Garment factories drive industrial sewing machines from a motor hung under the table. The operator works a treadle all day and needs the needle to start gently, run at full speed and stop when the foot lifts. The motor itself keeps turning. We need a clutch motor for this work: an electric motor with a treadle-worked clutch and brake, driving the machine by V-belt.

It runs full shifts indoors at up to 40 °C, among lint and oil mist. Machines differ, so it must turn either way round. The mechanic must be able to reset for wear, line the treadle linkage up and turn the belt guard to suit the belt, all without dismantling the motor. Knees and clothing come near the belt.

| Need | Target or limit |
|---|---|
| Rating (IEC 60034-1) | 400 W at 3450 rpm; single phase, 110/220 V, 60 Hz; 4.8 A at 110 V |
| Torque to the machine | 2 N m with at most 65 N on the treadle rod |
| Treadle rod travel, braked to driving | at most 10 mm as set |
| Stamping on the treadle | 200 N on the rod, no damage |
| Belt pull | 300 N toward the table; belt-side bearings last 15,000 h |
| Belt take-up | at least 15 mm along a belt square to the table |
| Pulleys to fit | 15 mm bore, 5 mm key, 10 mm (Z) belt, up to 100 mm across |
| Table mounting | three M8 bolts in rubber cushions with 13 mm necks: one in front, two 135 mm behind it and 68 mm apart |
| Length along the shaft | at most 390 mm |
| Depth below the table | at most 300 mm |
| Mass | at most 13 kg |
| Volume | 30,000 a year |
| Factory cost | at most 60 euros |

The designer's answer:

**What the foot has to do**

At 3450 rpm, 400 W is 1.1 N m. The brief asks for nearly twice that through the clutch, from a foot that may pull only 65 N. So the clutch sizes the front half of the product, and I start there.

I choose a dry cork ring against a flywheel that never stops. The ring is 130 mm outside and 90 mm inside, so its mean radius is 55 mm. With an assumed friction of 0.35, 2 N m needs 2 / (0.35 × 0.055) = 104 N. A ring of half the diameter would need 208 N, and with the lever chosen below the pull would rise to about 75 N.

Something has to slide to close the clutch. Sliding the rotor would move the heaviest part and shift it in its air gap. I slide the output side instead: a steel sleeve carries two bearings, the clutch shaft, the plate and the pulley. The belt moves sideways by the stroke, which is 1 mm as set. At rest a spring holds the plate's back against a cork brake pad.

**A sleeve that must not stick**

The belt pulls outboard of the sleeve. The groove is 24 mm beyond the middle of the front bearing, and the bearings are 44 mm apart. So 300 N of belt pull puts 300 × 68/44 = 464 N on the front and 164 N on the rear. The sleeve's ground lands pass the same loads to the hub. At a greased friction of 0.1 that is 63 N of drag.

The return spring has 2 mm wire, 9 coils and a 13.5 mm mean diameter, about 7.4 N/mm. Squeezed by 22 mm it gives about 160 N. Its line passes 31 mm from the lever's pivot and the sleeve is worked at 34 mm, so the sleeve sees about 149 N. It acts at the ball, 19.5 mm off the axis, and this tilting raises the load on the lands to about 800 N in all. The sleeve returns until friction reaches 149/800, about 0.19. A dry sleeve could therefore stick, so it has a grease waist between its lands and a nipple that feeds it.

The foot has to supply 104 N of clutch force, 155 N against the spring at full stroke and 63 N of drag, 322 N in all. The 65 N limit asks for a ratio of at least 5:1, and the 10 mm travel limit allows 10:1 at most. I put the outer rod hole 194.5 mm along the shaft from the pivot: 194.5/34 = 5.7:1, 56 N and 5.7 mm.

**Folding it under the table**

A lever that long cannot point forward. It would reach 278 mm in front of the casing's seam, and with 215 mm behind it the product would be 494 mm long. I turn the arm back along the motor, where it costs depth instead. It is an aluminium casting, 26.5 mm deep with a web at least 6.4 mm thick. At 200 N on the rod, the web beside the innermost large opening carries less than 50 MPa even without its flanges. The sleeve then sees 200 × 5.7 − 155, about 990 N, through a case-hardened ball stud.

For belt tension, the whole motor swings on a 10 mm hinge pin in the base, and two nuts on a bolt clamp a lug on the other side. Sliding the feet on the table would mean slackening three cushioned bolts at every adjustment. The hinge has a price. The shaft lies 61 mm across from the pin and 84 mm further from the table, so only part of the swing runs along the belt.

**The motor behind the clutch**

Two poles at 60 Hz turn at 3600 rpm less slip; four would give half. For single phase I use a permanently connected capacitor. A centrifugal starting switch would put contacts in the lint. Reversing the auxiliary winding with a toggle switch reverses the motor, but only at rest; nothing stops someone throwing it while it runs. That stays open: a locked cover over the toggle, or an interlock with the mains switch, must be added before release.

The stator is 120 mm across with a 62 mm bore and a 50 mm stack, and the air gap is 0.3 mm. One chucking therefore turns the stator seat, the rear bearing seat and the register for the front bearing's bracket. The winding halves lie in parallel for 110 V and in series for 220 V, which also needs another plug.

The flywheel is cast iron, 140 mm across. Its inertia is about 0.0054 kg m², so at speed it holds ½ × 0.0054 × 359² = 350 J to start the machine with. Aluminium would hold little more than a third of that. The clutch plate is the opposite case: it must start and stop with the needle, so it is aluminium.

I estimate 130 W of loss. Carrying that off at a 15 K air rise takes 130 / (1.2 × 1000 × 15), or 7 litres a second. A sheet-steel fan behind the flywheel draws it through slots in the rear cover and past the stator, and throws it out at the bell and clutch cover. The bearings are sealed because the casing is open. A 130 °C protector sits in the winding.

**Making thirty thousand**

Housing and clutch cover hold roughly 0.7 litres of metal. In iron they would weigh about 3 kg more, which breaks the 13 kg limit. They are die-cast in A380 aluminium with draft along the shaft, turned on their fits, drilled and powder coated. The bracket, lever, plate, brake shoe and pulley use the same alloy.

To hold the cost, so does the rotor cage. A380 conducts worse than pure aluminium, so I enlarge the bars and end rings, and accept some extra slip. The base has thick sections and few machined faces, which suits sand-cast iron and saves a die.

Shafts and sleeve are C45, turned and ground on their seats. Laminations, fan, clips, lining disc and capacitor holder are stamped; the rear cover and spring cup are drawn. The guards are moulded in ABS. Bearings, screws, keys, circlips, capacitor, switches, terminal strip and cord fittings are bought.

**Putting it together**

The stator is stacked, riveted, lined and wound, then pressed into the housing and held by four long screws. The rotor follows with its bearings, then the wave washer, bracket, flywheel and fan. The clutch head is built separately: shoe, greased sleeve assembly, brake bolt, spring rod, lever, spring, guards and pulley. Three clips hold it to the bell. With them slack the head turns, to line the lever up with the treadle. The wiring and rear cover come next, and the finished motor is then pinned to its base.

For wear, the brake bolt pushes the shoe up to 4 mm toward the flywheel. The clutch shaft's end stands 4.5 mm from the rotor shaft, so 1 mm of stroke and 2 mm of wear still leave 1.5 mm.

**Against the brief**

- Rating: about 3433 rpm and 4.9 A by my sums, a little off the figures asked for but inside the standard's tolerances. The slip is 167 rpm instead of 150, 11% more where 30% is allowed. 4.8 A at 110 V means an efficiency of at least 400/528 = 0.758; the standard lets the lost share grow by 15%, to an efficiency of 0.721, and so the current to 400 / (110 × 0.721) = 5.04 A. That leaves little room for my estimates, so speed and current are to be tested.
- Torque and pull: 2 N m at 56 N, met by calculation at the outer rod hole only; the inner holes need about 68 and 87 N. The cork's friction and the motor's pull-out torque, which I estimate at 2.2 N m, are to be tested.
- Rod travel: 5.7 mm as set, met. With 2 mm of wear it trebles until the brake bolt is reset.
- Stamping: the lever's arm is lightly stressed. The upright round the spring pocket and the clutch plate's thin neck at the hub are to be tested.
- Belt-side bearings: a 6202 rated at about 7.6 kN under 464 N gives (7600/464)³ million turns, about 21,000 h. Met.
- Take-up: missed. The shaft moves about 28 mm in all, but I estimate 14 mm along the belt. Before release the tension bolt must be made longer, so that the motor can swing further from the table; its length is to be worked out, and the depth has room for it. The model still has the shorter bolt.
- Pulleys: met; the guards leave room for 115 mm.
- Mounting: met. The slots are 13.5 mm wide, the rear two 68 mm apart, and take bolts from about 120 mm apart front to rear. Tables already drilled 159 × 66 mm need new holes, because those bolts would sit at the mouths of the slots.
- Length: 351 mm, met.
- Depth: 250 mm as set, about 270 mm with the belt fully taken up and the treadle down. Met.
- Mass: 11.8 kg, met.
- Full shifts at 40 °C: to be tested; the loss and the air's rise are estimates.
- Lint and oil mist: not shown. How soon lint chokes the rear cover's 4 mm slots, and how far oil lowers the cork's friction, must be tried.
- Gentle start and prompt stop: to be tested on a machine, along with how long the sleeve's grease lasts.
- Resetting without dismantling the motor: met. The brake bolt takes up wear, the head turns with its clips slack, and the outer guard turns 22.5° each way from the middle of its slots.
- Knees and clothing: open. The guards leave the pulley's half toward the table free for the belt; reach to the run-in there must be checked against ISO 13857.
- Volume: the processes suit 30,000 a year.
- Cost: not costed; a priced parts list has to be set against the 60 euros. The single alloy for all die castings, the sand-cast base, the stamped clips and the motor without a starting switch serve it.

design.py (build123d, millimetres) builds the pieces and their assembly, and ends with product, the parts list, where each made piece names the folder of its shop programs. Part 1 of 3:

FILE: design.py
"""Clutch motor for an industrial sewing machine, 400 W, standing on its base."""
from math import atan2, copysign, cos, degrees, hypot, radians, sin, tan

from build123d import *


# Coaxial pieces have z along the shaft, from the seam of the casing toward the rear, and x toward the lever.
AXIS_H, MOTOR_TILT, HEAD_TILT = 115, 13, 9
STOCK = 0.6  # on the machined faces of die castings
PITCH = {2.5: 0.45, 4: 0.7, 5: 0.8, 6: 1, 8: 1.25, 10: 1.5, 12: 1.75}
CLEAR = {4: 4.5, 5: 5.5, 6: 6.6, 10: 11}

# Base
FOOT_T, FOOT_Y, FORK_SLOT, FORK_W = 10, -15.5, 13.5, 36  # slots for M8 table bolts in rubber cushions
FORK_FRONT, FORK_REAR, FORK_L, FORK_SPREAD = -81, 83, 29, 34
EYE_Y, EYE_H, EYE_R, EYE_X, EYE_D = -73.5, 11.5, 9, (-2, 28), 10.2
HINGE_Y, HINGE_H, HINGE_R, HINGE_L, HINGE_EAR, HINGE_PLAY = 61, 31, 10, 49, 10, 0.25
PIN_D, PIN_PLAY, PIN_END, ECLIP_D, ECLIP_T, ECLIP_SLOT = 10, 0.05, 2, 9, 1.1, 1.15  # grooves for DIN 6799 9

# Housing
BELL_R, BELL_L, BELL_BORE, SHOULDER = 92, 28, 88, 24
BARREL_R, BARREL_END, BARREL_DRAFT = 70.8, 122, 0.7
SPIGOT_R, WEB_AT, REAR_FACE, REGISTER_R, REGISTER_L = 68.5, 130.6, 136, 67, 6
RIBS, RIB_ANGLE, RIB_END, RIB_SHORT, RIB_R, RIB_H = 26, 9.4, 117, 59, 4.5, 1.4
LUG_X, LUG_Y, LUG_L, LUG_T, LUG_CORNER = -9, 107, 54, 14.4, 8
SEATS = {1: (26.5, 5.7), -1: (20.6, 3.2)}  # the lower seat centres its washer
ARM_ANGLE, ARM_W = 12, 24  # the rear web's four arms
CLIP_ANGLE, CLIP_R = 95, 98
FAR_CLIPS, CLIP_BOSS = (225, 305), 13  # between the hinge's ears and the lever's swing
BRACKET_ANGLE, BRACKET_R, BRACKET_T = 35, 77, 3.5
LABEL_ANGLE, LABEL_AT, LABEL_L, LABEL_ARC, LABEL_R, LABEL_T, LABEL_CORNER, LABEL_PINS, LABEL_HOLE = 83, 91.5, 59, 46, 70.5, 0.5, 5, 54, 2.3
CAN_AT, CAN_L, CAN_T, CAN_BORE, CAN_CORNER, CAN_SCREW_AT = BARREL_END + 0.2, 65, 1, 68.8, 4, 131
CAN_VENT, CAN_VENT_W, CAN_VENT_ANGLES = (24, 56), 4, range(99, 330, 15)
CORD_ANGLE, CORD_R, CORD_HOLE, CORD_FLATS = 237, 50, 14, 12.6  # cut-out of the strain relief bushing
TOGGLE_ANGLE, TOGGLE_R, TOGGLE_D, TOGGLE_KEY, TOGGLE_PIVOT, TOGGLE_TILT = 309, 48, 12, (5.1, 1.9), 7.8, 13  # the reversing switch's keyed M12 bush

# Motor
SHEET, STACK, STACK_AT = 0.5, 50, 53
STATOR_R, STATOR_TIGHT, BORE_R, AIR_GAP, STATOR_SLOTS, TIE_R = 60, 0.04, 31, 0.3, 24, 54.5
RIVET_D, RIVET_R, LINER_T, SEAT_AT = 4, 53, 0.25, STACK_AT - 8
STATOR_SLOT = [(30, -1.2), (31.8, -1.2), (32.8, -2.3, 0.5), (45, -3.8, 2.5), (45, 3.8, 2.5), (32.8, 2.3, 0.5), (31.8, 1.2), (30, 1.2)]
ROTOR_SLOTS, ROTOR_SLOT, CORE_D, RING_L = 18, [(17.5, -1, 0.8), (30.2, -3.2, 2.3), (30.2, 3.2, 2.3), (17.5, 1, 0.8)], 22, 9
SKEW, RING_R, FINS, FIN_R, FIN_L = 360 / STATOR_SLOTS, (12.5, 30.5), 6, 27.5, 8  # the bars twist by one stator slot
# 2 x 220 turns of 0.7 wire and 440 of 0.5 fill a third of the lined slots and 43% of the coil ends, which keep 2.5 from earthed metal
COIL_R, COIL_L, CUFF, PROTECTOR = (32.5, 46), (19, 21.5), 2.5, (4, 7.5, 17)
B6203, B6202 = (17, 40, 12, 24.4), (15, 35, 11, 21.4)  # bore, outside, width, inner ring
FRONT_BEARING, REAR_BEARING, WAVE_H = 26, 117, 1.9
HUB_D, NUT_D, KEY, KEY_L, KEY_DEEP, KEY_HIGH = 15, 12, 5, 12, 3, 2.3  # DIN 6885 keyways
TIGHT, SLIP, RELIEF_D, RELIEF_W = 0.01, 0.02, 9.3, 3
FLY_AT, FLY_R, FLY_T, FLY_RECESS_R, FLY_RECESS = -6, 70, 22, 42, 15.5
FAN_T, FAN_R, FAN_HUB, FAN_BORE, FAN_BLADES, FAN_ARM, FAN_BLADE, FAN_HIGH, FAN_SCREW_R = 1, 61, 34, 17, 8, 10, (39, 58), 6.5, 29

# Clutch
STROKE, CORK_T, DISC_T, LINING_R, LINING_BORE, DISC_BORE, LINING_SCREW_R = 1, 3, 1.5, 65, 45, 20, 30
SLEEVE_AT, SLEEVE_L, SLEEVE_R, SLEEVE_PLAY, CIRCLIP_T, CIRCLIP_D, CIRCLIP_SLOT = -87, 55, 22, 0.03, 1.5, 37, 1.6
SLEEVE_END = SLEEVE_AT + SLEEVE_L
LAND_L, WAIST_DEEP, WAIST_RAMP, NIPPLE_ANGLE, NIPPLE_AT, NIPPLE_R = 10, 0.4, 1.5, 270, -58, 29.5  # the waist between the sleeve's lands holds the grease
PLATE_AT, PLATE_FACE, PLATE_R, PLATE_T = SLEEVE_END + 1, FLY_AT - STROKE - CORK_T - DISC_T, 66, 5
PLATE_HUB, PLATE_WEB, PLATE_BOSS, DISC_PLAY = 14, 4.5, 10, 0.05
NUT_AT, NUT_SEAT_R = PLATE_FACE - 2.5, 15  # sunk, so that the shafts stay apart when the cork is worn
PULLEY_AT, PULLEY_L, PULLEY_R, PULLEY_W, BELT_W, BELT_DEEP, BELT_ANGLE = -113, 22, 40, 15, 10, 11, 36  # groove for a 10 mm (Z) V-belt
SHOE_ARC, SHOE_R, SHOE_W, SHOE_T, PAD_T, STEM_D, STEM_PLAY, STEM_L, STEM_ROOT = (48, 94), 54, 16, 6, 5, 8, 0.06, 12, 0.4
SOCKET_D, SOCKET_DEEP = 10.4, 2.5  # takes the brake bolt's tip, so that the shoe can't swing about its stem
SHOE_AT = PLATE_FACE - PLATE_T - PAD_T - SHOE_T

# Clutch cover, lever and guards
FLANGE_T, STEP_R, STEP_AT, DOME_R, DOME_AT, WALL, HUB_R, HUB_AT, HUB_END = 6, 87.5, -24.5, 67.5, -44.5, 4, 28, -82.5, -33
HUB_NOSE = HUB_AT - 3.5  # carries the sleeve close to the belt
EAR_X, EAR_GAP, EAR_T, EAR_SCREW = (36, 63), 27, 10.2, (42, 18.6)
BRAKE_ANGLE, BRAKE_AT, LOCK_ANGLE, LOCK_AT = 56, -54, 85, -31.5
PIVOT_R, PIVOT_AT, BALL_X, BALL_R, BALL_D, BALL_PLAY, STUD_D, STUD_IN = 53.5, -69.5, 1.5, 19.5, 10, 0.1, 8, 14
NECK_D, STUD_SEAT = 9.4, 0.3  # the neck's shoulder seats on a flat in the lever's foot
LEVER_FRONT, LEVER_BACK, LEVER_FOOT, LEVER_W, LEVER_HUB, LEVER_WEB, LEVER_FLANGE, LEVER_TIP = -10.5, 13.5, -24.5, 23, EAR_GAP - 0.3, 6.4, 15, 17
ARM_Y, ARM_H, ARM_L, ARM_RISE, BIG_HOLES, ROD_HOLES = 51.5, 26.5, 209, 1.5, (40.5, 68.5, 96.5), (126.5, 160.5, 194.5)
HOOK_R, HOOK_AT, ROD_ANGLE, ROD_CHAMFER = 76, -38, 18.5, 0.6
ROD = dict(wire=5.3, thread=6, length=100, threaded=68, leg=17, bend=6.5)
BOLT, BOLT_AT = dict(wire=10, thread=10, length=126, threaded=92, leg=38, bend=12), 42
SPRING_AT, SPRING_L, SPRING_FREE, SPRING_D, SPRING_WIRE, SPRING_COILS = 31, 49, 71, 15.5, 2, 9
CUP_T, CUP_BORE, CUP_H, CUP_CORNER = 0.8, 9.3, 6.5, 1.6
CLIP_T, CLIP_W, CLIP_TOE, CLIP_HEEL, CLIP_BEND, CLIP_CORNER, CLIP_WEB = 3, 15, 9.5, 5.5, 2.4, 1.5, 3  # carbonitrided and tempered, for screws drawn to 3 N m
GUARD_AT, GUARD_L, GUARD_R, GUARD_T, GUARD_DRAFT, GUARD_RIM, GUARD_ARC, GUARD_TURN = -133, 48.5, 67.7, 3, 1.2, 7.5, 93, -10
GUARD_SLOT_AT, GUARD_SLOT_ANGLE, GUARD_SLOT_L, GUARD_SLOT_W = -96.5, 45, 58, 5.5
INNER_T, INNER_L, INNER_ARC, INSERT_D, INSERT_L, INSERT_R = 3.5, 22, 56, 6, 5, 65.3  # the bosses leave room for a pulley of 115
CAP_AT, CAP_H, CAP_HOLE, HOLDER_T, HOLDER_W, HOLDER_L, HOLDER_TOP, HOLDER_SCREW, HOLDER_CORNER = 32, 26, 8.5, 1.5, 24, 26, 37, (18, 6.5), 2
STRIP_R, POLES, POLE_PITCH, STRIP_SCREWS, EARTH_R = 41, 5, 8, (-12, 12), 54

ON_AXIS = Plane((0, 0, AXIS_H), (0, 0, 1), (1, 0, 0)).location
MOTOR, HEAD = ON_AXIS * Rot(0, 0, MOTOR_TILT), ON_AXIS * Rot(0, 0, HEAD_TILT)
EYE, HINGE = ((MOTOR.inverse() * Pos(0, y, z)).position for y, z in ((EYE_Y, EYE_H), (HINGE_Y, HINGE_H)))
HOOK = Plane((HOOK_R, 0, HOOK_AT), (cos(radians(ROD_ANGLE)), 0, sin(radians(ROD_ANGLE))), (sin(radians(ROD_ANGLE)), 0, -cos(radians(ROD_ANGLE)))).location
PIVOT = Plane((PIVOT_R, 0, PIVOT_AT), (0, 0, 1), (0, 1, 0)).location
POCKET = Plane(PIVOT.inverse() * HOOK * Pos(0, 0, SPRING_AT))
UP = (Align.CENTER, Align.CENTER, Align.MIN)
CUT = Mode.SUBTRACT


def polar(r, angle, z=0):
    return Vector(r * cos(radians(angle)), r * sin(radians(angle)), z)


def slope(angle):
    return tan(radians(angle))


def barrel_r(z):
    return BARREL_R - (z - BELL_L) * slope(BARREL_DRAFT)


def guard_bore(z):
    return GUARD_R - GUARD_T + (z - GUARD_AT) * slope(GUARD_DRAFT)


def outline(corners):
    """A face through corners (x, y), or (x, y, radius) where they are round."""
    face = Face(Wire.make_polygon([c[:2] for c in corners]))
    for x, y, *radius in corners:
        if radius:
            face = face.fillet_2d(radius[0], [face.vertices().sort_by_distance((x, y, 0))[0]])
    return face


def spin(corners, mode=Mode.ADD):
    """Revolves corners (r, z) about z."""
    return revolve(Plane.XZ * outline(corners), Axis.Z, mode=mode)


def arc_slot(r, middle, span, width):
    return SlotArc(Edge.make_circle(r, start_angle=middle - span / 2, end_angle=middle + span / 2), width)


def tongue(tip, root, width, radius):
    """A rib's section along x, rounded at its tip."""
    y = copysign(width / 2, root - tip)
    return outline([(tip, -y, radius), (root, -y), (root, y), (tip, y, radius)])


def hole(at, along, d, depth, **more):
    return dict(at=list(at), along=list(along), d=d, depth=depth, **more)


def tapped(at, along, d, depth):
    return hole(at, along, round(d - PITCH[d], 1), round(depth + 2.5 * PITCH[d], 1), tap=d, tap_depth=depth)


def drill(holes):
    for h in holes:
        d, place = h.get("ream", h["d"]), Plane(h["at"], z_dir=h["along"])
        corners = [(0, -1), (d / 2, -1), (d / 2, h["depth"]), (0, h["depth"] + 0.3 * d)]
        if "tap" in h:
            corners[1:2] = [(h["tap"] / 2, -1), (h["tap"] / 2, h["tap_depth"]), (d / 2, h["tap_depth"])]
        revolve(place * (Plane.XZ * outline(corners)), Axis(h["at"], h["along"]), mode=CUT)


def keyed_bore(length):
    Cylinder(HUB_D / 2, length, align=UP, mode=CUT)
    Box(HUB_D / 2 + KEY_HIGH, KEY, length, align=(Align.MIN, Align.CENTER, Align.MIN), mode=CUT)


# ---- Mount

HINGE_FACES = (-HINGE_PLAY - HINGE_EAR, -HINGE_PLAY, HINGE_L + HINGE_PLAY, HINGE_L + HINGE_PLAY + HINGE_EAR)
EAR_FLOOR = FOOT_T + 5
BASE_HOLES = [hole((EYE_X[0], EYE_Y, EYE_H), (1, 0, 0), EYE_D, EYE_X[1] - EYE_X[0] + 1),
              hole((HINGE_FACES[0], HINGE_Y, HINGE_H), (1, 0, 0), PIN_D - 0.2, HINGE_FACES[3] - HINGE_FACES[0] + 3, ream=PIN_D)]


def upright(corners, x0, x1):
    """A lug with the section corners (y, z), with draft on its ends."""
    with BuildPart() as lug:
        extrude(Plane.YZ.offset(x0) * outline(corners), x1 - x0, dir=(1, 0, 0))
        extrude(Plane.XZ * outline([(x0, 0), (x1, 0), (x1 - 1.5, 50), (x0 + 1.5, 50)]), 100, both=True, mode=Mode.INTERSECT)
        fillet([e for e in lug.edges() if e.center().Z > 0.1 and e.bounding_box().size.X < 2], 1.2)
    return lug.part


def base_casting():
    near, far, rear_near, rear_far = (FOOT_Y + side * w for w in (FORK_W / 2, FORK_SPREAD + FORK_W / 2) for side in (-1, 1))
    with BuildPart() as base:
        with BuildSketch() as plan:
            add(outline([(FORK_FRONT, near), (FORK_FRONT + 30, near), (-12, -61), (0, rear_near), (FORK_REAR, rear_near), (FORK_REAR, rear_far),
                         (64, rear_far), (64, 44), (-18, 44), (-22, 32), (FORK_FRONT + 28, far), (FORK_FRONT, far)]))
            with Locations((FORK_FRONT, FOOT_Y), (FORK_REAR, FOOT_Y - FORK_SPREAD), (FORK_REAR, FOOT_Y + FORK_SPREAD)):
                SlotOverall(2 * FORK_L, FORK_SLOT, mode=CUT)
            with Locations((FORK_REAR, FOOT_Y)):
                RectangleRounded(2 * FORK_L - 6, 2 * FORK_SPREAD - FORK_W, 6, mode=CUT)
            with Locations((17, FOOT_Y)):
                Rectangle(52, 60, mode=CUT)
            fillet([v for v in plan.vertices() if v.X in (FORK_FRONT, FORK_REAR, -9, 43) or v.Y > rear_far - 1 or v.X < -11 and abs(v.Y - FOOT_Y) > 10], 3)
        extrude(amount=FOOT_T, taper=3)
        fillet(base.faces().sort_by(Axis.Z)[-1].edges(), 1.5)
        with BuildPart() as ribs:
            with BuildSketch(Plane.XY.offset(FOOT_T - 2)):
                with Locations((16, FOOT_Y)):
                    RectangleRounded(70, 81, 10)
                    RectangleRounded(58, 69, 4, mode=CUT)
                with Locations((-26, FOOT_Y - 16), (-26, FOOT_Y + 16)):
                    RectangleRounded(20, 6, 2.5)
                with Locations((10, -57.5), (43.5, -57.5)):
                    RectangleRounded(6, 13, 2.5)
            extrude(amount=6, taper=6)
            fillet(ribs.faces().sort_by(Axis.Z)[-1].edges(), 1.2)
        fillet(base.edges(Select.NEW), 1.5)
        extrude(Plane.XZ.offset(-FOOT_Y) * outline([(-39, FOOT_T + 0.2), (-22, FOOT_T + 4.2), (-39, FOOT_T + 4.2)]), 22, both=True, mode=CUT)  # the gussets slope
        with BuildPart() as ledge:
            with BuildSketch(Plane.XY.offset(FOOT_T - 1)):
                with Locations((-19.5, FOOT_Y)):
                    RectangleRounded(8, 64, 3)
            extrude(amount=3, taper=6)
            fillet(ledge.faces().sort_by(Axis.Z)[-1].edges(), 1)
        add(upright([(EYE_Y - EYE_R - 0.5, 0), (EYE_Y + 20, 0), (EYE_Y + 19.5, 9), (EYE_Y + 5, EYE_H + EYE_R, 8), (EYE_Y - EYE_R + 0.3, EYE_H + EYE_R, 8)], *EYE_X))
        for x in HINGE_FACES[::2]:
            add(upright([(26, 0), (HINGE_Y + HINGE_R + 1, 0), (HINGE_Y + HINGE_R, HINGE_H + HINGE_R, 9.5), (HINGE_Y - 6, HINGE_H + HINGE_R, 8), (HINGE_Y - 16, 18, 10), (26.5, 9)],
                        x - 2.7, x + HINGE_EAR + 2.7))
    return base.part


def make_base():
    with BuildPart() as base:
        add(base_casting())
        for x, side in zip(HINGE_FACES, (Align.MAX, Align.MIN) * 2):  # the ears' milled faces
            with Locations((x, HINGE_Y, EAR_FLOOR)):
                Box(5, 70, 40, align=(side, Align.CENTER, Align.MIN), mode=CUT)
        drill(BASE_HOLES)
    return base.part


HINGE_GRIP, LEVER_GRIP = HINGE_FACES[3] - HINGE_FACES[0] + 0.6, EAR_GAP + 2 * EAR_T + 0.2


def pin_profile(grip):
    r, end = (PIN_D - PIN_PLAY) / 2, grip / 2 + ECLIP_SLOT + PIN_END
    return [(0, -end), (r - 0.5, -end), (r, 0.5 - end), (r, end - 0.5), (r - 0.5, end), (0, end)]


def grooved(grip):
    with BuildPart() as pin:
        spin(pin_profile(grip))
        for z in (-grip / 2 - ECLIP_SLOT, grip / 2):
            spin([(ECLIP_D / 2, z), (PIN_D, z), (PIN_D, z + ECLIP_SLOT), (ECLIP_D / 2, z + ECLIP_SLOT)], CUT)
    return pin.part


def make_hinge_pin():
    return grooved(HINGE_GRIP)


def make_lever_pin():
    return grooved(LEVER_GRIP)


def bent_rod(wire, thread, length, threaded, leg, bend):
    with BuildPart() as rod:
        with BuildLine():
            FilletPolyline((0, 0, length - threaded), (0, 0, 0), (0, leg, 0), radius=bend)
        with BuildSketch(Plane.XY.offset(length - threaded)):
            Circle(wire / 2)
        sweep()
        with Locations((0, 0, length - threaded)):
            Cylinder(thread / 2, threaded, align=UP)
        chamfer(rod.faces().sort_by(Axis.Z)[-1].edges() + rod.faces().sort_by(Axis.Y)[-1].edges(), ROD_CHAMFER)
    return rod.part


def make_tension_bolt():
    return bent_rod(**BOLT)


# ---- Motor

CLIPS = [CLIP_ANGLE, *FAR_CLIPS]
CORE_PINS = [*[polar(CLIP_R, a, -STOCK) for a in CLIPS], polar(BELL_R - 0.5, CLIP_ANGLE + 1, -STOCK)]
BRACKET_SCREWS = [BRACKET_ANGLE + 120 * k for k in range(3)]
ARMS = [ARM_ANGLE + 90 * k for k in range(4)]
LEDGE = STACK_AT + STACK
HOLDER, STRIP, EARTH = (Location(polar(r, ARMS[k], REAR_FACE), (0, 0, ARMS[k])) for r, k in ((CAP_AT, 0), (STRIP_R, 3), (EARTH_R, 2)))
HOLDER_SCREWS = [Pos(HOLDER_SCREW[0], side * HOLDER_SCREW[1]) for side in (-1, 1)]
LABEL = Rot(0, 0, LABEL_ANGLE) * Pos(barrel_r(LABEL_AT), 0, LABEL_AT) * Rot(0, -BARREL_DRAFT, 0)
LABEL_SPOTS = [LABEL * Pos(0, 0, side * LABEL_PINS / 2) * Rot(0, 90, 0) for side in (-1, 1)]
HOUSING_BORE = [(BELL_BORE, 0), (BELL_BORE, SHOULDER), (REGISTER_R, SHOULDER), (REGISTER_R, SHOULDER + REGISTER_L), (STATOR_R + 1, SHOULDER + REGISTER_L),
                (STATOR_R + 1, SEAT_AT), (STATOR_R, SEAT_AT + 4), (STATOR_R, LEDGE), (B6203[1] / 2 + 0.6, LEDGE), (B6203[1] / 2 + 0.6, REAR_BEARING - 1), (B6203[1] / 2, REAR_BEARING),
                (B6203[1] / 2, REAR_BEARING + B6203[2]), (17, REAR_BEARING + B6203[2])]  # with lead-ins for the stator and the bearing
REAR_CAST = REAR_FACE + STOCK
HOUSING_HOLES = [*[tapped(polar(CLIP_R, a), (0, 0, 1), 5, depth) for a, depth in zip(CLIPS, (12.8, 15.5, 15.5))],
                 *[tapped(polar(BRACKET_R, a, SHOULDER), (0, 0, 1), 5, 10.6) for a in BRACKET_SCREWS],
                 *[tapped(polar(TIE_R, a, LEDGE), (0, 0, 1), 5, 10.5) for a in ARMS],
                 *[tapped(polar(SPIGOT_R, a, CAN_SCREW_AT), polar(-1, a), 4, 8.5) for a in ARMS[1::2]],
                 *[tapped(p.position, (0, 0, -1), 4, 8.5) for p in (EARTH, *[HOLDER * s for s in HOLDER_SCREWS])],
                 *[tapped((STRIP * Pos(x, 0)).position, (0, 0, -1), 2.5, 7) for x in STRIP_SCREWS],
                 *[hole(p.position, -Plane(p).z_dir, 2, 6) for p in LABEL_SPOTS],
                 hole(HINGE, (0, 0, 1), PIN_D - 0.2, HINGE_L + 3, ream=PIN_D)]


def lug_core(side):
    """What a slide leaves free at the tension lug: a flat seat, and half of the bolt's hole."""
    d, seat = SEATS[side]
    with BuildPart() as core:
        spin([(0, 0), (CLEAR[10] / 2, 0), (CLEAR[10] / 2 + 0.4, seat), (d / 2, seat), (d / 2 + 0.2, LUG_T / 2), (d / 2 + 0.2, 140), (0, 140)])
        if side < 0:  # pockets that lighten the lug from below
            with BuildSketch(Plane.XY.offset(4 - LUG_T / 2)):
                with Locations((-19, 2.5)):
                    RectangleRounded(11, 8.5, 2)
                add(outline([(-11.5, -21, 2), (8.5, -21, 2), (8.5, -11, 1.5), (2, -13.3, 5), (-6, -12.5, 5), (-9.6, -7.5, 0.9), (-11.5, -7.5, 0.9)]))
            extrude(amount=12, taper=-2.5)
            extrude(core.faces().filter_by_position(Axis.Z, 8, 10).filter_by(Plane.XY), 130)
    return Plane((LUG_X, EYE.Y, BOLT_AT), (0, 0, 1), (side, 0, 0)) * core.part


def barrel_rib(end):
    r = RIB_R - (end - BELL_L) * slope(BARREL_DRAFT)
    with BuildPart() as rib:
        spin([(0, BELL_L - 1), (RIB_R, BELL_L - 1), (r, end, r - 0.3), (0, end)])
        split(bisect_by=Plane.YZ)
    return Pos(BARREL_R + RIB_H - RIB_R, 0) * rib.part

def housing_casting():
    seat = REAR_BEARING + B6203[2] - STOCK
    with BuildPart() as housing:
        spin([(BELL_BORE - 0.4, -STOCK), (BELL_R, -STOCK), (BELL_R - 1.2, BELL_L, 2), (BARREL_R, BELL_L, 3), (barrel_r(REAR_CAST), REAR_CAST), (17, REAR_CAST), (17.4, seat),
              (19.2, seat), (19.7, REAR_BEARING - 1), (24, REAR_BEARING - 1, 1), (24.7, WEB_AT, 2), (64.7, WEB_AT, 2), (REGISTER_R - 0.4, SHOULDER - STOCK),
              (BELL_BORE - 1.2, SHOULDER - STOCK, 0.8)])
        with BuildPart() as lug:
            with BuildSketch(Plane.XY.offset(-STOCK)):
                with Locations((LUG_X, 60)):
                    RectangleRounded(LUG_T, 2 * (LUG_Y - 60), 2)
            extrude(amount=LUG_L + STOCK, taper=0.8)
            extrude(Plane.YZ * outline([(0, -9), (LUG_Y + 0.2, -9), (LUG_Y - 0.9, LUG_L - 0.1, LUG_CORNER), (0, LUG_L - 0.1)]), 30, both=True, mode=Mode.INTERSECT)
            with BuildSketch(Plane.XY.offset(-STOCK)):  # hinge lug
                with Locations(HINGE):
                    Circle(HINGE_R)
                with PolarLocations(84, 1, degrees(atan2(HINGE.Y, HINGE.X))):
                    Rectangle(40, 8)
            extrude(amount=HINGE_L + STOCK, taper=1)
            with BuildSketch(Plane.XY.offset(-STOCK)):
                with Locations([Rot(0, 0, a) * Pos(CLIP_R - 1, 0) for a in CLIPS[1:]]):
                    RectangleRounded(20, CLIP_W, 3)
            extrude(amount=CLIP_BOSS + STOCK, taper=4)
            spin([(0, -1), (BELL_BORE + 1, -1), (BELL_BORE + 1, SHOULDER + 1), (68, SHOULDER + 1), (68, 60), (0, 60)], CUT)
        fillet([e for e in housing.edges(Select.NEW) if e.center().Y > 60 and e.center().Z > 0], 2.5)
        long, short = barrel_rib(RIB_END), barrel_rib(RIB_SHORT)
        angles = [RIB_ANGLE + 360 * k / RIBS for k in range(RIBS)]
        add([Rot(0, 0, a) * (short if abs(a - LABEL_ANGLE) < LABEL_ARC / 2 + 2 else long) for a in angles])
        with Locations(HINGE + (0, 0, -STOCK)):
            Cone(4.6, 3.8, HINGE_L + STOCK, align=UP, mode=CUT)
        with Locations(CORE_PINS):
            Cone(1.95, 1.4, CLIP_BOSS + STOCK, align=UP, mode=CUT)
        add([lug_core(1), lug_core(-1)], mode=CUT)
        # bosses for the bracket, vents, stator seats and the rear web's windows
        with BuildSketch(Plane.XY.offset(BELL_L - 1)):
            with PolarLocations(0, 3, BRACKET_ANGLE):
                add(tongue(BRACKET_R + 5.7, REGISTER_R + 1, 11, 5))
        extrude(amount=6, taper=4)
        with BuildSketch(Plane.XY.offset(SHOULDER - STOCK)):
            for k in range(6):
                arc_slot(81, BRACKET_ANGLE + 30 + 60 * k, 18, 7)
        extrude(amount=6, taper=4, mode=CUT)
        with BuildSketch(Plane.XY.offset(WEB_AT + 1)):
            with PolarLocations(0, 4, ARM_ANGLE + 45):
                add(tongue(STATOR_R - 2, REGISTER_R + 2, 8, 2.5))
        extrude(amount=SEAT_AT - WEB_AT - 1, taper=1)
        with BuildSketch(Plane.XY.offset(WEB_AT + 1)):
            with PolarLocations(0, 4, ARM_ANGLE):
                add(tongue(TIE_R - 6, REGISTER_R, 9.4, 4))
        extrude(amount=LEDGE - STOCK - WEB_AT - 1, taper=1)
        with BuildSketch(Plane.XY.offset(WEB_AT)) as windows:
            Circle(57)
            Circle(28, mode=CUT)
            with PolarLocations(40, 4, ARM_ANGLE):
                Rectangle(60, ARM_W, mode=CUT)
            fillet(windows.vertices(), 4)
        extrude(amount=REAR_CAST - WEB_AT, taper=4, mode=CUT)
    return housing.part


def make_housing():
    with BuildPart() as housing:
        add(housing_casting())
        spin([(17, -1), (125, -1), (125, 0), *HOUSING_BORE], CUT)
        # the rear face is turned with the spigot and masked from the paint: the earth lug's bare seat
        spin([(SPIGOT_R, BARREL_END), (75, BARREL_END), (75, REAR_CAST), (0, REAR_CAST), (0, REAR_FACE), (SPIGOT_R - 0.6, REAR_FACE), (SPIGOT_R, REAR_FACE - 0.6)], CUT)
        drill(HOUSING_HOLES)
    return housing.part


RIVETS = [polar(RIVET_R, 45 + 90 * k) for k in range(4)]
ON_COIL = Rot(0, 0, -45) * Pos(COIL_R[1] + 0.5, 0, STACK + CUFF + COIL_L[1] / 2)


def make_stator_lamination():
    with BuildPart() as lamination:
        with BuildSketch():
            Circle(STATOR_R + STATOR_TIGHT)
            Circle(BORE_R, mode=CUT)
            with PolarLocations(0, STATOR_SLOTS):
                add(outline(STATOR_SLOT), mode=CUT)
            with PolarLocations(TIE_R, 4):
                Circle(CLEAR[5] / 2, mode=CUT)
            with Locations(RIVETS):
                Circle(RIVET_D / 2 + 0.05, mode=CUT)
        extrude(amount=SHEET)
    return lamination.part


def slot_rooms(inset):
    with BuildSketch(mode=Mode.PRIVATE) as rooms:
        with PolarLocations(0, STATOR_SLOTS):
            add(Face(outline(STATOR_SLOT[2:6]).outer_wire().offset_2d(-inset)) if inset else outline(STATOR_SLOT[2:6]))
    return rooms.sketch


def make_slot_liners():  # each folded round its coil side and shut by a wedge
    with BuildPart() as liners:
        with BuildSketch(Plane.XY.offset(-CUFF)):
            add(slot_rooms(0))
            add(slot_rooms(LINER_T), mode=CUT)
        extrude(amount=STACK + 2 * CUFF)
    return liners.part


def make_windings():  # main and auxiliary coils
    with BuildPart() as windings:
        with BuildSketch(Plane.XY.offset(-CUFF - 2)):
            add(slot_rooms(LINER_T + 0.05))
        extrude(amount=STACK + 2 * CUFF + 4)
        for z, length in zip((-CUFF - COIL_L[0], STACK + CUFF), COIL_L):
            spin([(COIL_R[0], z, 2), (COIL_R[1], z, 2), (COIL_R[1], z + length, 2), (COIL_R[0], z + length, 2)])
        with Locations(ON_COIL):
            Box(*PROTECTOR, mode=CUT)
    return windings.part


def make_rotor_lamination():
    with BuildPart() as lamination:
        with BuildSketch():
            Circle(BORE_R - AIR_GAP)
            Circle(CORE_D / 2, mode=CUT)
            with PolarLocations(0, ROTOR_SLOTS):
                add(outline(ROTOR_SLOT), mode=CUT)
        extrude(amount=SHEET)
    return lamination.part


def end_rings():
    """The front ring's fins stir the air in the coil ends; the rear ring takes the gates."""
    with BuildPart() as rings:
        for z, way in ((0, -1), (STACK, 1)):
            spin([(RING_R[0], z), (RING_R[1], z), (RING_R[1] - 0.4, z + way * RING_L, 1), (RING_R[0] + 0.6, z + way * RING_L, 1)])
        with BuildSketch(Plane.XY.offset(1 - RING_L)):
            with PolarLocations(FIN_R, FINS):
                RectangleRounded(4.4, 3, 1.2)
        extrude(amount=-FIN_L - 1, taper=2)
    return rings.part


def skewed(face):
    return Solid.extrude_linear_with_rotation(face, (0, 0, 0), (0, 0, STACK), SKEW)


def make_rotor_cage():
    with BuildPart() as cage:
        with PolarLocations(0, ROTOR_SLOTS):
            add(skewed(outline(ROTOR_SLOT)))
        add(end_rings())
    return cage.part


# Shafts as (diameter, from, to), with their reliefs and keys
ROTOR_STEPS = [(NUT_D, 0, 10.5), (HUB_D - SLIP, 10.5, FRONT_BEARING + 0.5), (B6203[0] + TIGHT, FRONT_BEARING + 0.5, FRONT_BEARING + B6203[2]),
               (CORE_D - 0.4, FRONT_BEARING + B6203[2], STACK_AT - 1), (CORE_D + 0.04, STACK_AT - 1, LEDGE), (24, LEDGE, REAR_BEARING), (B6203[0] + TIGHT, REAR_BEARING, REAR_BEARING + 13)]
ROTOR_RELIEFS = [(RELIEF_D, 10.5 - RELIEF_W), (B6203[0] - 0.6, FRONT_BEARING + B6203[2] - RELIEF_W), (B6203[0] - 0.6, REAR_BEARING)]
ROTOR_KEYS = [18]
SPINDLE_STEPS = [(NUT_D, PULLEY_AT - 16, PULLEY_AT + 1), (HUB_D - SLIP, PULLEY_AT + 1, PULLEY_AT + PULLEY_L), (20, PULLEY_AT + PULLEY_L, SLEEVE_AT),
                 (B6202[0] + TIGHT, SLEEVE_AT, SLEEVE_END), (HUB_D - SLIP, SLEEVE_END, NUT_AT - 1), (NUT_D, NUT_AT - 1, NUT_AT + 9.5)]
SPINDLE_RELIEFS = [(RELIEF_D, PULLEY_AT + 1 - RELIEF_W), (HUB_D - 0.6, PULLEY_AT + PULLEY_L - RELIEF_W), (HUB_D - 0.6, SLEEVE_AT), (RELIEF_D, NUT_AT - 1)]
SPINDLE_KEYS = [PULLEY_AT + 10, PLATE_AT + 8]


def shaft_profile(steps):
    """Corners (r, z) from end to end, with a chamfer at each end and shoulder."""
    corners, sizes = [], [0, *(step[0] for step in steps), 0]
    for (d, z0, z1), before, after in zip(steps, sizes, sizes[2:]):
        c0, c1 = (1.2 if d == NUT_D and not other else min(0.5, (d - other) / 2) * (d > other + 0.2) for other in (before, after))
        corners += [(d / 2 - c0, z0), (d / 2, z0 + c0), (d / 2, z1 - c1), (d / 2 - c1, z1)]
    return list(dict.fromkeys((round(r, 3), z) for r, z in corners))


def shaft(steps, reliefs, keys):
    with BuildPart() as part:
        spin([(0, steps[0][1]), *shaft_profile(steps), (0, steps[-1][2])])
        for d, z in reliefs:
            spin([(d / 2, z), (15, z), (15, z + RELIEF_W), (d / 2, z + RELIEF_W)], CUT)
        with BuildSketch(Plane.YZ.offset(HUB_D / 2 - KEY_DEEP)):
            with Locations([(0, z) for z in keys]):
                SlotOverall(KEY_L, KEY, rotation=90)
        extrude(amount=KEY, mode=CUT)
    return part.part


def make_rotor_shaft():
    return shaft(ROTOR_STEPS, ROTOR_RELIEFS, ROTOR_KEYS)


BRACKET_LIP, BRACKET_END = FRONT_BEARING - WAVE_H - SHOULDER, FRONT_BEARING + B6203[2] - SHOULDER
BRACKET_SPIGOT = [(REGISTER_R - 0.52, 5), (REGISTER_R - 0.02, 4.5), (REGISTER_R - 0.02, 0), (86, 0)]
BRACKET_BORE = [(B6203[1] / 2 + 0.5, BRACKET_END), (B6203[1] / 2, BRACKET_END - 0.5), (B6203[1] / 2, BRACKET_LIP), (15, BRACKET_LIP)]


def bracket_casting():
    with BuildPart() as bracket:
        with BuildSketch(Plane.XY.offset(STOCK)) as flange:
            Circle(71)
            with PolarLocations(BRACKET_R - 6, 3):
                SlotCenterToCenter(12, 14)
            fillet([v for v in flange.vertices() if abs(hypot(v.X, v.Y) - 71) < 0.01], 4)
            Circle(65, mode=CUT)
        extrude(amount=-BRACKET_T - STOCK, taper=3)
        spin([(16.2, -3), (23.6, -3, 1), (24, 2, 1), (62.8, 2, 1), (63.3, -BRACKET_T), (67.6, -BRACKET_T), (67.6, STOCK), (67.4, 5), (24.5, 5, 2), (24, BRACKET_END, 1),
              (19.7, BRACKET_END), (19.2, BRACKET_LIP + STOCK), (16, BRACKET_LIP + STOCK)])
        with PolarLocations(44, 6, 30), Locations((0, 0, 2)):
            Cone(14, 14.3, 3, align=UP, mode=CUT)
    return bracket.part


BRACKET_HOLES = [hole(polar(BRACKET_R, 120 * k, -BRACKET_T), (0, 0, 1), CLEAR[5], 5) for k in range(3)]


def make_centre_bracket():
    with BuildPart() as bracket:
        add(bracket_casting())
        spin([*BRACKET_SPIGOT, (86, 5)], CUT)
        spin([*BRACKET_BORE, (15, BRACKET_END)], CUT)
        drill(BRACKET_HOLES)
    return bracket.part


FLY_L = FRONT_BEARING - FLY_AT
FLY_BACK = [(12, FLY_L), (14, FLY_L - 2), (14, FLY_T, 2), (FLY_R - 1, FLY_T), (FLY_R, FLY_T - 1), (FLY_R, 1), (FLY_R - 1, 0)]
FLY_FRONT = [(FLY_RECESS_R + 1, 0), (FLY_RECESS_R, 1), (FLY_RECESS_R, FLY_RECESS, 3)]
FAN_SCREWS = [polar(FAN_SCREW_R, 45 + 90 * k) for k in range(4)]
FLY_HOLES = [tapped(spot + (0, 0, FLY_T), (0, 0, -1), 4, 8) for spot in FAN_SCREWS]
NEXT_ARM = [Vector(x, -FAN_ARM).rotate(Axis.Z, 360 / FAN_BLADES) for x in (FAN_R + 4, FAN_HUB - 1)]
FAN_WINDOW = [(FAN_HUB, 0, 1.5), (FAN_R + 4, 0, 1), *[(v.X, v.Y, 1.5) for v in NEXT_ARM]]


def make_flywheel():
    with BuildPart() as flywheel:
        spin([(0, FLY_L), *FLY_BACK, *FLY_FRONT, (0, FLY_RECESS)])
        keyed_bore(FLY_L)
        drill(FLY_HOLES)
    return flywheel.part


def make_fan():
    with BuildPart() as fan:
        with BuildSketch():
            Circle(FAN_R)
            Circle(FAN_BORE, mode=CUT)
            with PolarLocations(0, FAN_BLADES):
                add(outline(FAN_WINDOW), mode=CUT)
            with Locations(FAN_SCREWS):
                Circle(CLEAR[4] / 2, mode=CUT)
        extrude(amount=FAN_T)
        blade = outline([(0, 0), (2 * FAN_T, 0, 2 * FAN_T - 0.01), (2 * FAN_T, FAN_HIGH), (FAN_T, FAN_HIGH), (FAN_T, FAN_T, FAN_T - 0.01), (0, FAN_T)])
        for k in range(FAN_BLADES):
            extrude(Rot(0, 0, 360 * k / FAN_BLADES) * (Plane.YZ.offset(FAN_BLADE[0]) * blade), FAN_BLADE[1] - FAN_BLADE[0], dir=polar(1, 360 * k / FAN_BLADES))
        fillet(fan.edges().group_by(Axis.Z)[-1].filter_by(lambda e: e.length < 2 * FAN_T), FAN_T)
    return fan.part


CAN_VENTS = [(polar(CAN_VENT[0], CORD_ANGLE + a), polar(CAN_VENT[1], CORD_ANGLE + a)) for a in CAN_VENT_ANGLES]
CAN_HOLES = [hole(polar(CAN_BORE + CAN_T, a, CAN_SCREW_AT - CAN_AT), polar(-1, a), CLEAR[4], 3) for a in ARMS[1::2]]


def cord_hole():
    with BuildSketch(mode=Mode.PRIVATE) as cut_out:
        Circle(CORD_HOLE / 2)
        Rectangle(2 * CORD_HOLE, CORD_FLATS, mode=Mode.INTERSECT)
    return Pos(polar(CORD_R, CORD_ANGLE)) * cut_out.sketch


TOGGLE = Location(polar(TOGGLE_R, TOGGLE_ANGLE), (0, 0, TOGGLE_ANGLE + 90))


def toggle_hole():
    with BuildSketch(mode=Mode.PRIVATE) as cut_out:
        Circle(TOGGLE_D / 2 + 0.1)
        with Locations((TOGGLE_KEY[0] + 0.1, 0)):
            RectangleRounded(4, TOGGLE_KEY[1] - 0.2, 0.5, align=(Align.MIN, Align.CENTER), mode=CUT)
    return TOGGLE * cut_out.sketch


def cup(bore, height, thickness, corner):
    """A drawn cup with its mouth at z = 0."""
    spin([(bore, 0), (bore + thickness, 0), (bore + thickness, height, corner + thickness), (0, height), (0, height - thickness), (bore, height - thickness, corner)])


def make_rear_cover():
    with BuildPart() as cover:
        cup(CAN_BORE, CAN_L, CAN_T, CAN_CORNER)
        with BuildSketch(Plane.XY.offset(CAN_L)):
            add([cord_hole(), toggle_hole()])
            for a, b in CAN_VENTS:
                SlotCenterPoint((a + b) / 2, b, CAN_VENT_W)
        extrude(amount=-CAN_T, mode=CUT)
        drill(CAN_HOLES)
    return cover.part


def make_rating_plate():
    with BuildPart() as plate:
        with BuildSketch(Plane.XY.offset(-LABEL_L / 2)):
            with Locations((-LABEL_R, 0)):
                Circle(LABEL_R + LABEL_T)
                Circle(LABEL_R, mode=CUT)
        extrude(amount=LABEL_L)
        with BuildSketch(Plane.YZ):
            RectangleRounded(2 * (LABEL_R + LABEL_T / 2) * sin(radians(LABEL_ARC / 2)), LABEL_L, LABEL_CORNER)
            with GridLocations(1, LABEL_PINS, 1, 2):
                Circle(LABEL_HOLE / 2, mode=CUT)
        extrude(amount=10, both=True, mode=Mode.INTERSECT)
    return plate.part


def make_capacitor_holder():
    with BuildPart() as holder:
        extrude(Plane.XZ * outline([(0, 0, 2 * HOLDER_T), (HOLDER_L, 0), (HOLDER_L, HOLDER_T), (HOLDER_T, HOLDER_T, HOLDER_T), (HOLDER_T, HOLDER_TOP), (0, HOLDER_TOP)]), HOLDER_W / 2, both=True)
        fillet(holder.edges().filter_by(Axis.Z).group_by(Axis.X)[-1] + holder.edges().filter_by(Axis.X).group_by(Axis.Z)[-1], HOLDER_CORNER)
        with Locations(HOLDER_SCREWS):
            Hole(CLEAR[4] / 2)
        with Locations(Plane.YZ * Pos(0, CAP_H)):
            Hole(CAP_HOLE / 2)
    return holder.part


# ---- Clutch head

STEM_FACE, HUB_SLOT_END = SHOE_AT - 1, PIVOT_AT + BALL_X + 9
COVER_SPIGOT = [(BELL_BORE - 0.55, 4), (BELL_BORE - 0.05, 3.5), (BELL_BORE - 0.05, 0), (BELL_R + 2, 0)]
COVER_BORE = [(SLEEVE_R + 0.8, HUB_END), (SLEEVE_R, HUB_END - 0.8), (SLEEVE_R, HUB_NOSE - 1)]
NIPPLE = Rot(0, 0, NIPPLE_ANGLE) * Pos(NIPPLE_R, 0, NIPPLE_AT) * Rot(0, 91, 0)
COVER_HOLES = [hole((PIVOT_R, EAR_GAP / 2 + EAR_T, PIVOT_AT), (0, -1, 0), PIN_D - 0.2, EAR_GAP + 2 * EAR_T + 3, ream=PIN_D),
               *[tapped((EAR_SCREW[0], side * EAR_SCREW[1], HUB_AT), (0, 0, 1), 5, 10) for side in (-1, 1)],
               hole((HOOK_R, -16, HOOK_AT), (0, 1, 0), 5.6, 11),
               tapped(polar(SHOE_R, BRAKE_ANGLE, BRAKE_AT), (0, 0, 1), 10, 21),
               tapped(NIPPLE.position, -Plane(NIPPLE).z_dir, 6, 9.5),
               hole(polar(SHOE_R, LOCK_ANGLE, STEM_FACE), (0, 0, -1), STEM_D - 0.2, STEM_L, ream=STEM_D),
               tapped(polar(73, LOCK_ANGLE, LOCK_AT), polar(-1, LOCK_ANGLE), 4, 17)]


def vent(inner, outer, span):
    with BuildSketch(mode=Mode.PRIVATE) as sector:
        Circle(outer)
        Circle(inner, mode=CUT)
        Polygon((0, 0), polar(2 * outer, -span / 2), polar(2 * outer, span / 2), align=None, mode=Mode.INTERSECT)
        fillet(sector.vertices(), 2.5)
    return sector.sketch


def ear_cores():
    with BuildPart() as cores:
        with BuildSketch(Plane.XY.offset(DOME_AT + WALL)):
            with Locations([(49, side * EAR_SCREW[1]) for side in (-1, 1)]):
                SlotOverall(21, 4.8)
        extrude(amount=-16, taper=2)
    return cores.part


def hub_slot():
    with BuildPart() as slot:
        with BuildSketch(Plane.YZ.offset(SLEEVE_R - 4)):
            add(outline([(-7.5, HUB_NOSE - 1), (7.5, HUB_NOSE - 1), (6, HUB_SLOT_END, 4), (-6, HUB_SLOT_END, 4)]))
        extrude(amount=12)
    return slot.part

def cover_casting():
    room = [(0, 4), (83.6, 4), (82.2, STEP_AT + WALL, 1), (65.4, STEP_AT + WALL, 1), (64.4, DOME_AT + WALL, 1), (27.4, DOME_AT + WALL, 2), (26.8, HUB_END, 1),
            (SLEEVE_R - 0.4, HUB_END), (SLEEVE_R - 1.6, HUB_NOSE), (0, HUB_NOSE)]
    with BuildPart() as cover:
        spin([(0, HUB_NOSE), (HUB_R - 1, HUB_NOSE, 1), (HUB_R, DOME_AT, 2), (DOME_R, DOME_AT, 3), (DOME_R + 2, STEP_AT, 2.5), (STEP_R - 2, STEP_AT, 2), (STEP_R, -FLANGE_T, 0.8),
              (BELL_R - 0.3, -FLANGE_T, 1), (BELL_R, STOCK), (BELL_BORE + 0.7, STOCK), (BELL_BORE + 0.5, 4), (0, 4)])
        with BuildPart():
            with BuildSketch(Plane.XY.offset(DOME_AT + WALL)):
                with Locations([(sum(EAR_X) / 2, side * (EAR_GAP + EAR_T) / 2) for side in (-1, 1)]):
                    RectangleRounded(EAR_X[1] - EAR_X[0], EAR_T, 1.8)
            extrude(amount=HUB_AT - DOME_AT - WALL, taper=0.8)
            with BuildSketch(Plane.XY.offset(DOME_AT + WALL)):
                with Locations([(27, side * EAR_SCREW[1]) for side in (-1, 1)]):
                    Rectangle(24, 6)
            extrude(amount=-21, taper=1.5)
        with BuildPart() as hook_lug:
            with BuildSketch(Plane.XY.offset(STEP_AT + 2)):
                with Locations((72.5, -11)):
                    RectangleRounded(23.5, 9, 1.8)
            extrude(amount=DOME_AT - STEP_AT - 2, taper=1.5)
            fillet(hook_lug.faces().sort_by(Axis.Z)[0].edges(), 1)
        with BuildPart() as bosses:
            with Locations(polar(SHOE_R, BRAKE_ANGLE, BRAKE_AT)):
                Cone(10.5, 11.4, DOME_AT + 2 - BRAKE_AT, align=UP)
            with Locations(polar(66, LOCK_ANGLE, LOCK_AT - 5)):
                Cone(6, 7, 14, align=UP)
            fillet([face.outer_wire().edge() for face in bosses.faces().filter_by(Plane.XY) if face.center().Z < LOCK_AT], 1.5)
        with BuildSketch(Plane.XY.offset(DOME_AT + 1)):  # pad for the grease nipple
            with PolarLocations(NIPPLE_R + (DOME_AT + 1 - NIPPLE_AT) * slope(1), 1, NIPPLE_ANGLE):
                RectangleRounded(7, 13, 1.5, align=(Align.MAX, Align.CENTER))
        extrude(amount=NIPPLE_AT - 7 - DOME_AT, taper=1)
        spin(room, CUT)
        # bosses inside for the brake bolt and the shoe's stem, and the slot for the ball stud
        with Locations(polar(SHOE_R, BRAKE_ANGLE, DOME_AT + 2)):
            Cone(8.8, 8.3, 6, align=UP)
        with BuildSketch(Plane.XY.offset(DOME_AT + 3)):
            with PolarLocations(SHOE_R, 1, LOCK_ANGLE):
                Circle(7.5)
                Rectangle(DOME_R - 1 - SHOE_R, 7.5, align=(Align.MIN, Align.CENTER))
        extrude(amount=STEM_FACE - DOME_AT - 3, taper=2.5)
        with Locations(polar(SHOE_R, BRAKE_ANGLE, BRAKE_AT)):
            Cone(3.3, 4, DOME_AT + 8 - BRAKE_AT, align=UP, mode=CUT)
        with Locations(polar(SHOE_R, LOCK_ANGLE, STEM_FACE - STEM_L)):
            Cone(3, 3.7, STEM_L, align=UP, mode=CUT)
        with Locations([(EAR_SCREW[0], side * EAR_SCREW[1], HUB_AT) for side in (-1, 1)]):
            Cone(1.9, 1.4, 10, align=UP, mode=CUT)
        add(ear_cores(), mode=CUT)
        add(hub_slot(), mode=CUT)
        with BuildSketch(Plane.XY.offset(DOME_AT + WALL)):
            with PolarLocations(0, 4, 113, 240):
                add(vent(54.5, 63, 30))
        extrude(amount=-WALL, taper=4, mode=CUT)
        with BuildSketch(Plane.XY.offset(STEP_AT + WALL)):
            with PolarLocations(0, 5, 32):
                add(vent(72.5, 81, 30))
        extrude(amount=-WALL, taper=4, mode=CUT)
    return cover.part


def make_clutch_cover():
    with BuildPart() as cover:
        add(cover_casting())
        spin([*COVER_SPIGOT, (BELL_R + 2, 4)], CUT)
        spin([(0, HUB_END), *COVER_BORE, (0, HUB_NOSE - 1)], CUT)
        drill(COVER_HOLES)
    return cover.part


def make_clip():
    with BuildPart() as clip:
        extrude(Plane.XZ * outline([(-CLIP_TOE, 0), (CLIP_HEEL, 0, CLIP_BEND), (CLIP_HEEL, -FLANGE_T), (CLIP_HEEL + CLIP_T, -FLANGE_T),
                                    (CLIP_HEEL + CLIP_T, CLIP_T, CLIP_BEND + CLIP_T), (-CLIP_TOE, CLIP_T)]), CLIP_W / 2, both=True)
        fillet(clip.edges().filter_by(Axis.Z).group_by(Axis.X)[0] + clip.edges().filter_by(Axis.X).group_by(Axis.Z)[0], CLIP_CORNER)
        with BuildSketch():
            SlotCenterPoint((CLIP_HEEL, 0), (0, 0), CLEAR[5])
        extrude(amount=CLIP_T, mode=CUT)
        with BuildSketch(Plane.YZ):
            SlotCenterPoint((0, CLIP_T), (0, CLIP_WEB - FLANGE_T + CLEAR[5] / 2), CLEAR[5])
        extrude(amount=2 * CLIP_HEEL, mode=CUT)
    return clip.part


SLEEVE_OUT = [(SLEEVE_R - SLEEVE_PLAY - 0.8, 0), (SLEEVE_R - SLEEVE_PLAY, 0.8), (SLEEVE_R - SLEEVE_PLAY, SLEEVE_L - 0.8), (SLEEVE_R - SLEEVE_PLAY - 0.8, SLEEVE_L)]
WAIST = [(SLEEVE_R - SLEEVE_PLAY - deep, z) for deep, z in ((0, LAND_L), (WAIST_DEEP, LAND_L + WAIST_RAMP), (WAIST_DEEP, SLEEVE_L - LAND_L - WAIST_RAMP), (0, SLEEVE_L - LAND_L))]
SLEEVE_BORE = (B6202[1] - TIGHT) / 2
SLEEVE_IN = [(SLEEVE_BORE + 0.5, SLEEVE_L), (SLEEVE_BORE, SLEEVE_L - 0.5), (SLEEVE_BORE, 0.5), (SLEEVE_BORE + 0.5, 0)]
SLEEVE_GROOVES = (B6202[2], SLEEVE_L - B6202[2] - CIRCLIP_SLOT)  # for DIN 472 35 x 1.5
SLEEVE_HOLES = [hole((SLEEVE_R, 0, PIVOT_AT + BALL_X - SLEEVE_AT), (-1, 0, 0), BALL_D - 0.2, 9, ream=BALL_D)]
SPACER = (16, 20, SLEEVE_L - 2 * B6202[2])


def make_sleeve():  # its ground lands slide in lithium grease with MoS2
    with BuildPart() as sleeve:
        spin(SLEEVE_OUT[:2] + WAIST + SLEEVE_OUT[2:] + SLEEVE_IN)
        with Locations([(0, 0, z) for z in SLEEVE_GROOVES]):
            Cylinder(CIRCLIP_D / 2, CIRCLIP_SLOT, align=UP, mode=CUT)
        drill(SLEEVE_HOLES)
    return sleeve.part


def ring(bore, outside, thickness):
    with BuildPart() as part:
        Cylinder(outside / 2, thickness, align=UP)
        Hole(bore / 2)
    return part.part


def make_spacer():
    return ring(*SPACER)


def make_clutch_shaft():
    return shaft(SPINDLE_STEPS, SPINDLE_RELIEFS, SPINDLE_KEYS)


PLATE_L = PLATE_FACE - PLATE_AT
BRAKE_FACE, NUT_SEAT, PILOT_END, TRACK_R = PLATE_L - PLATE_T, NUT_AT - PLATE_AT, PLATE_L + DISC_T, SHOE_R - SHOE_W / 2 - 1
PLATE_PILOT = [(DISC_BORE - DISC_PLAY - 0.3, PILOT_END), (DISC_BORE - DISC_PLAY, PILOT_END - 0.3), (DISC_BORE - DISC_PLAY, PLATE_L), (PLATE_R + 2, PLATE_L)]  # centres the lining disc
PLATE_RECESS = [(NUT_SEAT_R, PILOT_END), (NUT_SEAT_R, NUT_SEAT, 0.8)]
LINING_SCREWS = [polar(LINING_SCREW_R, 45 + 90 * k) for k in range(4)]
PLATE_HOLES = [tapped(spot + (0, 0, PLATE_L), (0, 0, -1), 5, 12) for spot in LINING_SCREWS]


def plate_casting():  # light, so that the needle starts and stops at once
    face, web = PLATE_L + STOCK, PLATE_L - PLATE_WEB + 0.5
    with BuildPart() as plate:
        spin([(7, -STOCK), (PLATE_HUB - 0.5, -STOCK, 1), (PLATE_HUB, web - 2, 2), (PLATE_HUB + 5, web, 2), (TRACK_R - 1.5, web, 1), (TRACK_R, BRAKE_FACE - STOCK), (PLATE_R + 0.4, BRAKE_FACE - STOCK),
              (PLATE_R + STOCK, face), (DISC_BORE + 0.7, face), (DISC_BORE + 0.4, PILOT_END + STOCK), (NUT_SEAT_R - 0.4, PILOT_END + STOCK), (NUT_SEAT_R - 0.7, NUT_SEAT + STOCK, 0.8), (6.2, NUT_SEAT + STOCK)])
        with BuildSketch(Plane.XY.offset(web + 1)):
            with Locations(LINING_SCREWS):
                Circle(5.5)
            with PolarLocations((PLATE_HUB + LINING_SCREW_R) / 2 - 2, 4, 45):
                Rectangle(LINING_SCREW_R - PLATE_HUB, 4)
        extrude(amount=PLATE_L - PLATE_BOSS - web - 1, taper=3)
        with Locations([spot + (0, 0, PLATE_L - PLATE_BOSS) for spot in LINING_SCREWS]):
            Cone(1.9, 1.4, PLATE_BOSS + STOCK, align=UP, mode=CUT)
    return plate.part


def make_clutch_plate():
    with BuildPart() as plate:
        add(plate_casting())
        spin([(0, 0), (TRACK_R - 5, 0), (TRACK_R - 5, BRAKE_FACE), (PLATE_R, BRAKE_FACE), (PLATE_R, PLATE_L), *PLATE_PILOT[-2::-1], *PLATE_RECESS, (0, NUT_SEAT)], Mode.INTERSECT)
        keyed_bore(PLATE_L)
        drill(PLATE_HOLES)
    return plate.part


def make_lining_disc():
    with BuildPart() as disc:
        add(ring(2 * DISC_BORE, 2 * LINING_R, DISC_T))
        with Locations(LINING_SCREWS):
            Hole(CLEAR[5] / 2)
    return disc.part


def make_cork_lining():
    return ring(2 * LINING_BORE, 2 * LINING_R, CORK_T)


SHOE = (SHOE_R, sum(SHOE_ARC) / 2, SHOE_ARC[1] - SHOE_ARC[0])


STEM = polar(SHOE_R, LOCK_ANGLE)
STEM_R = (STEM_D - STEM_PLAY) / 2
STEM_PROFILE = [(STEM_R - 0.6, -STEM_L), (STEM_R, 0.6 - STEM_L), (STEM_R, -STEM_ROOT), (STEM_R + 2, -STEM_ROOT)]


def shoe_casting():
    with BuildPart() as shoe:
        with BuildSketch(Plane.XY.offset(SHOE_T)):
            arc_slot(*SHOE, SHOE_W)
        extrude(amount=-SHOE_T, taper=3)
        with Locations(STEM - (0, 0, STEM_L)):
            Cone(STEM_R + 0.3, STEM_R + STOCK, STEM_L, align=UP)
        with Locations(polar(SHOE_R, BRAKE_ANGLE)):
            Cone(SOCKET_D / 2 + 0.15, SOCKET_D / 2, SOCKET_DEEP, align=UP, mode=CUT)
    return shoe.part


def make_brake_shoe():
    with BuildPart() as shoe:
        add(shoe_casting())
        revolve(Pos(STEM) * (Plane.XZ * outline([*STEM_PROFILE, (STEM_R + 2, -STEM_L)])), Axis(STEM, (0, 0, 1)), mode=CUT)
    return shoe.part


def make_brake_pad():
    with BuildPart() as pad:
        with BuildSketch():
            arc_slot(*SHOE, SHOE_W - 1)
        extrude(amount=PAD_T)
    return pad.part


def arm_y(x, above=0):
    return ARM_Y + above + (x - LEVER_BACK) * slope(ARM_RISE)
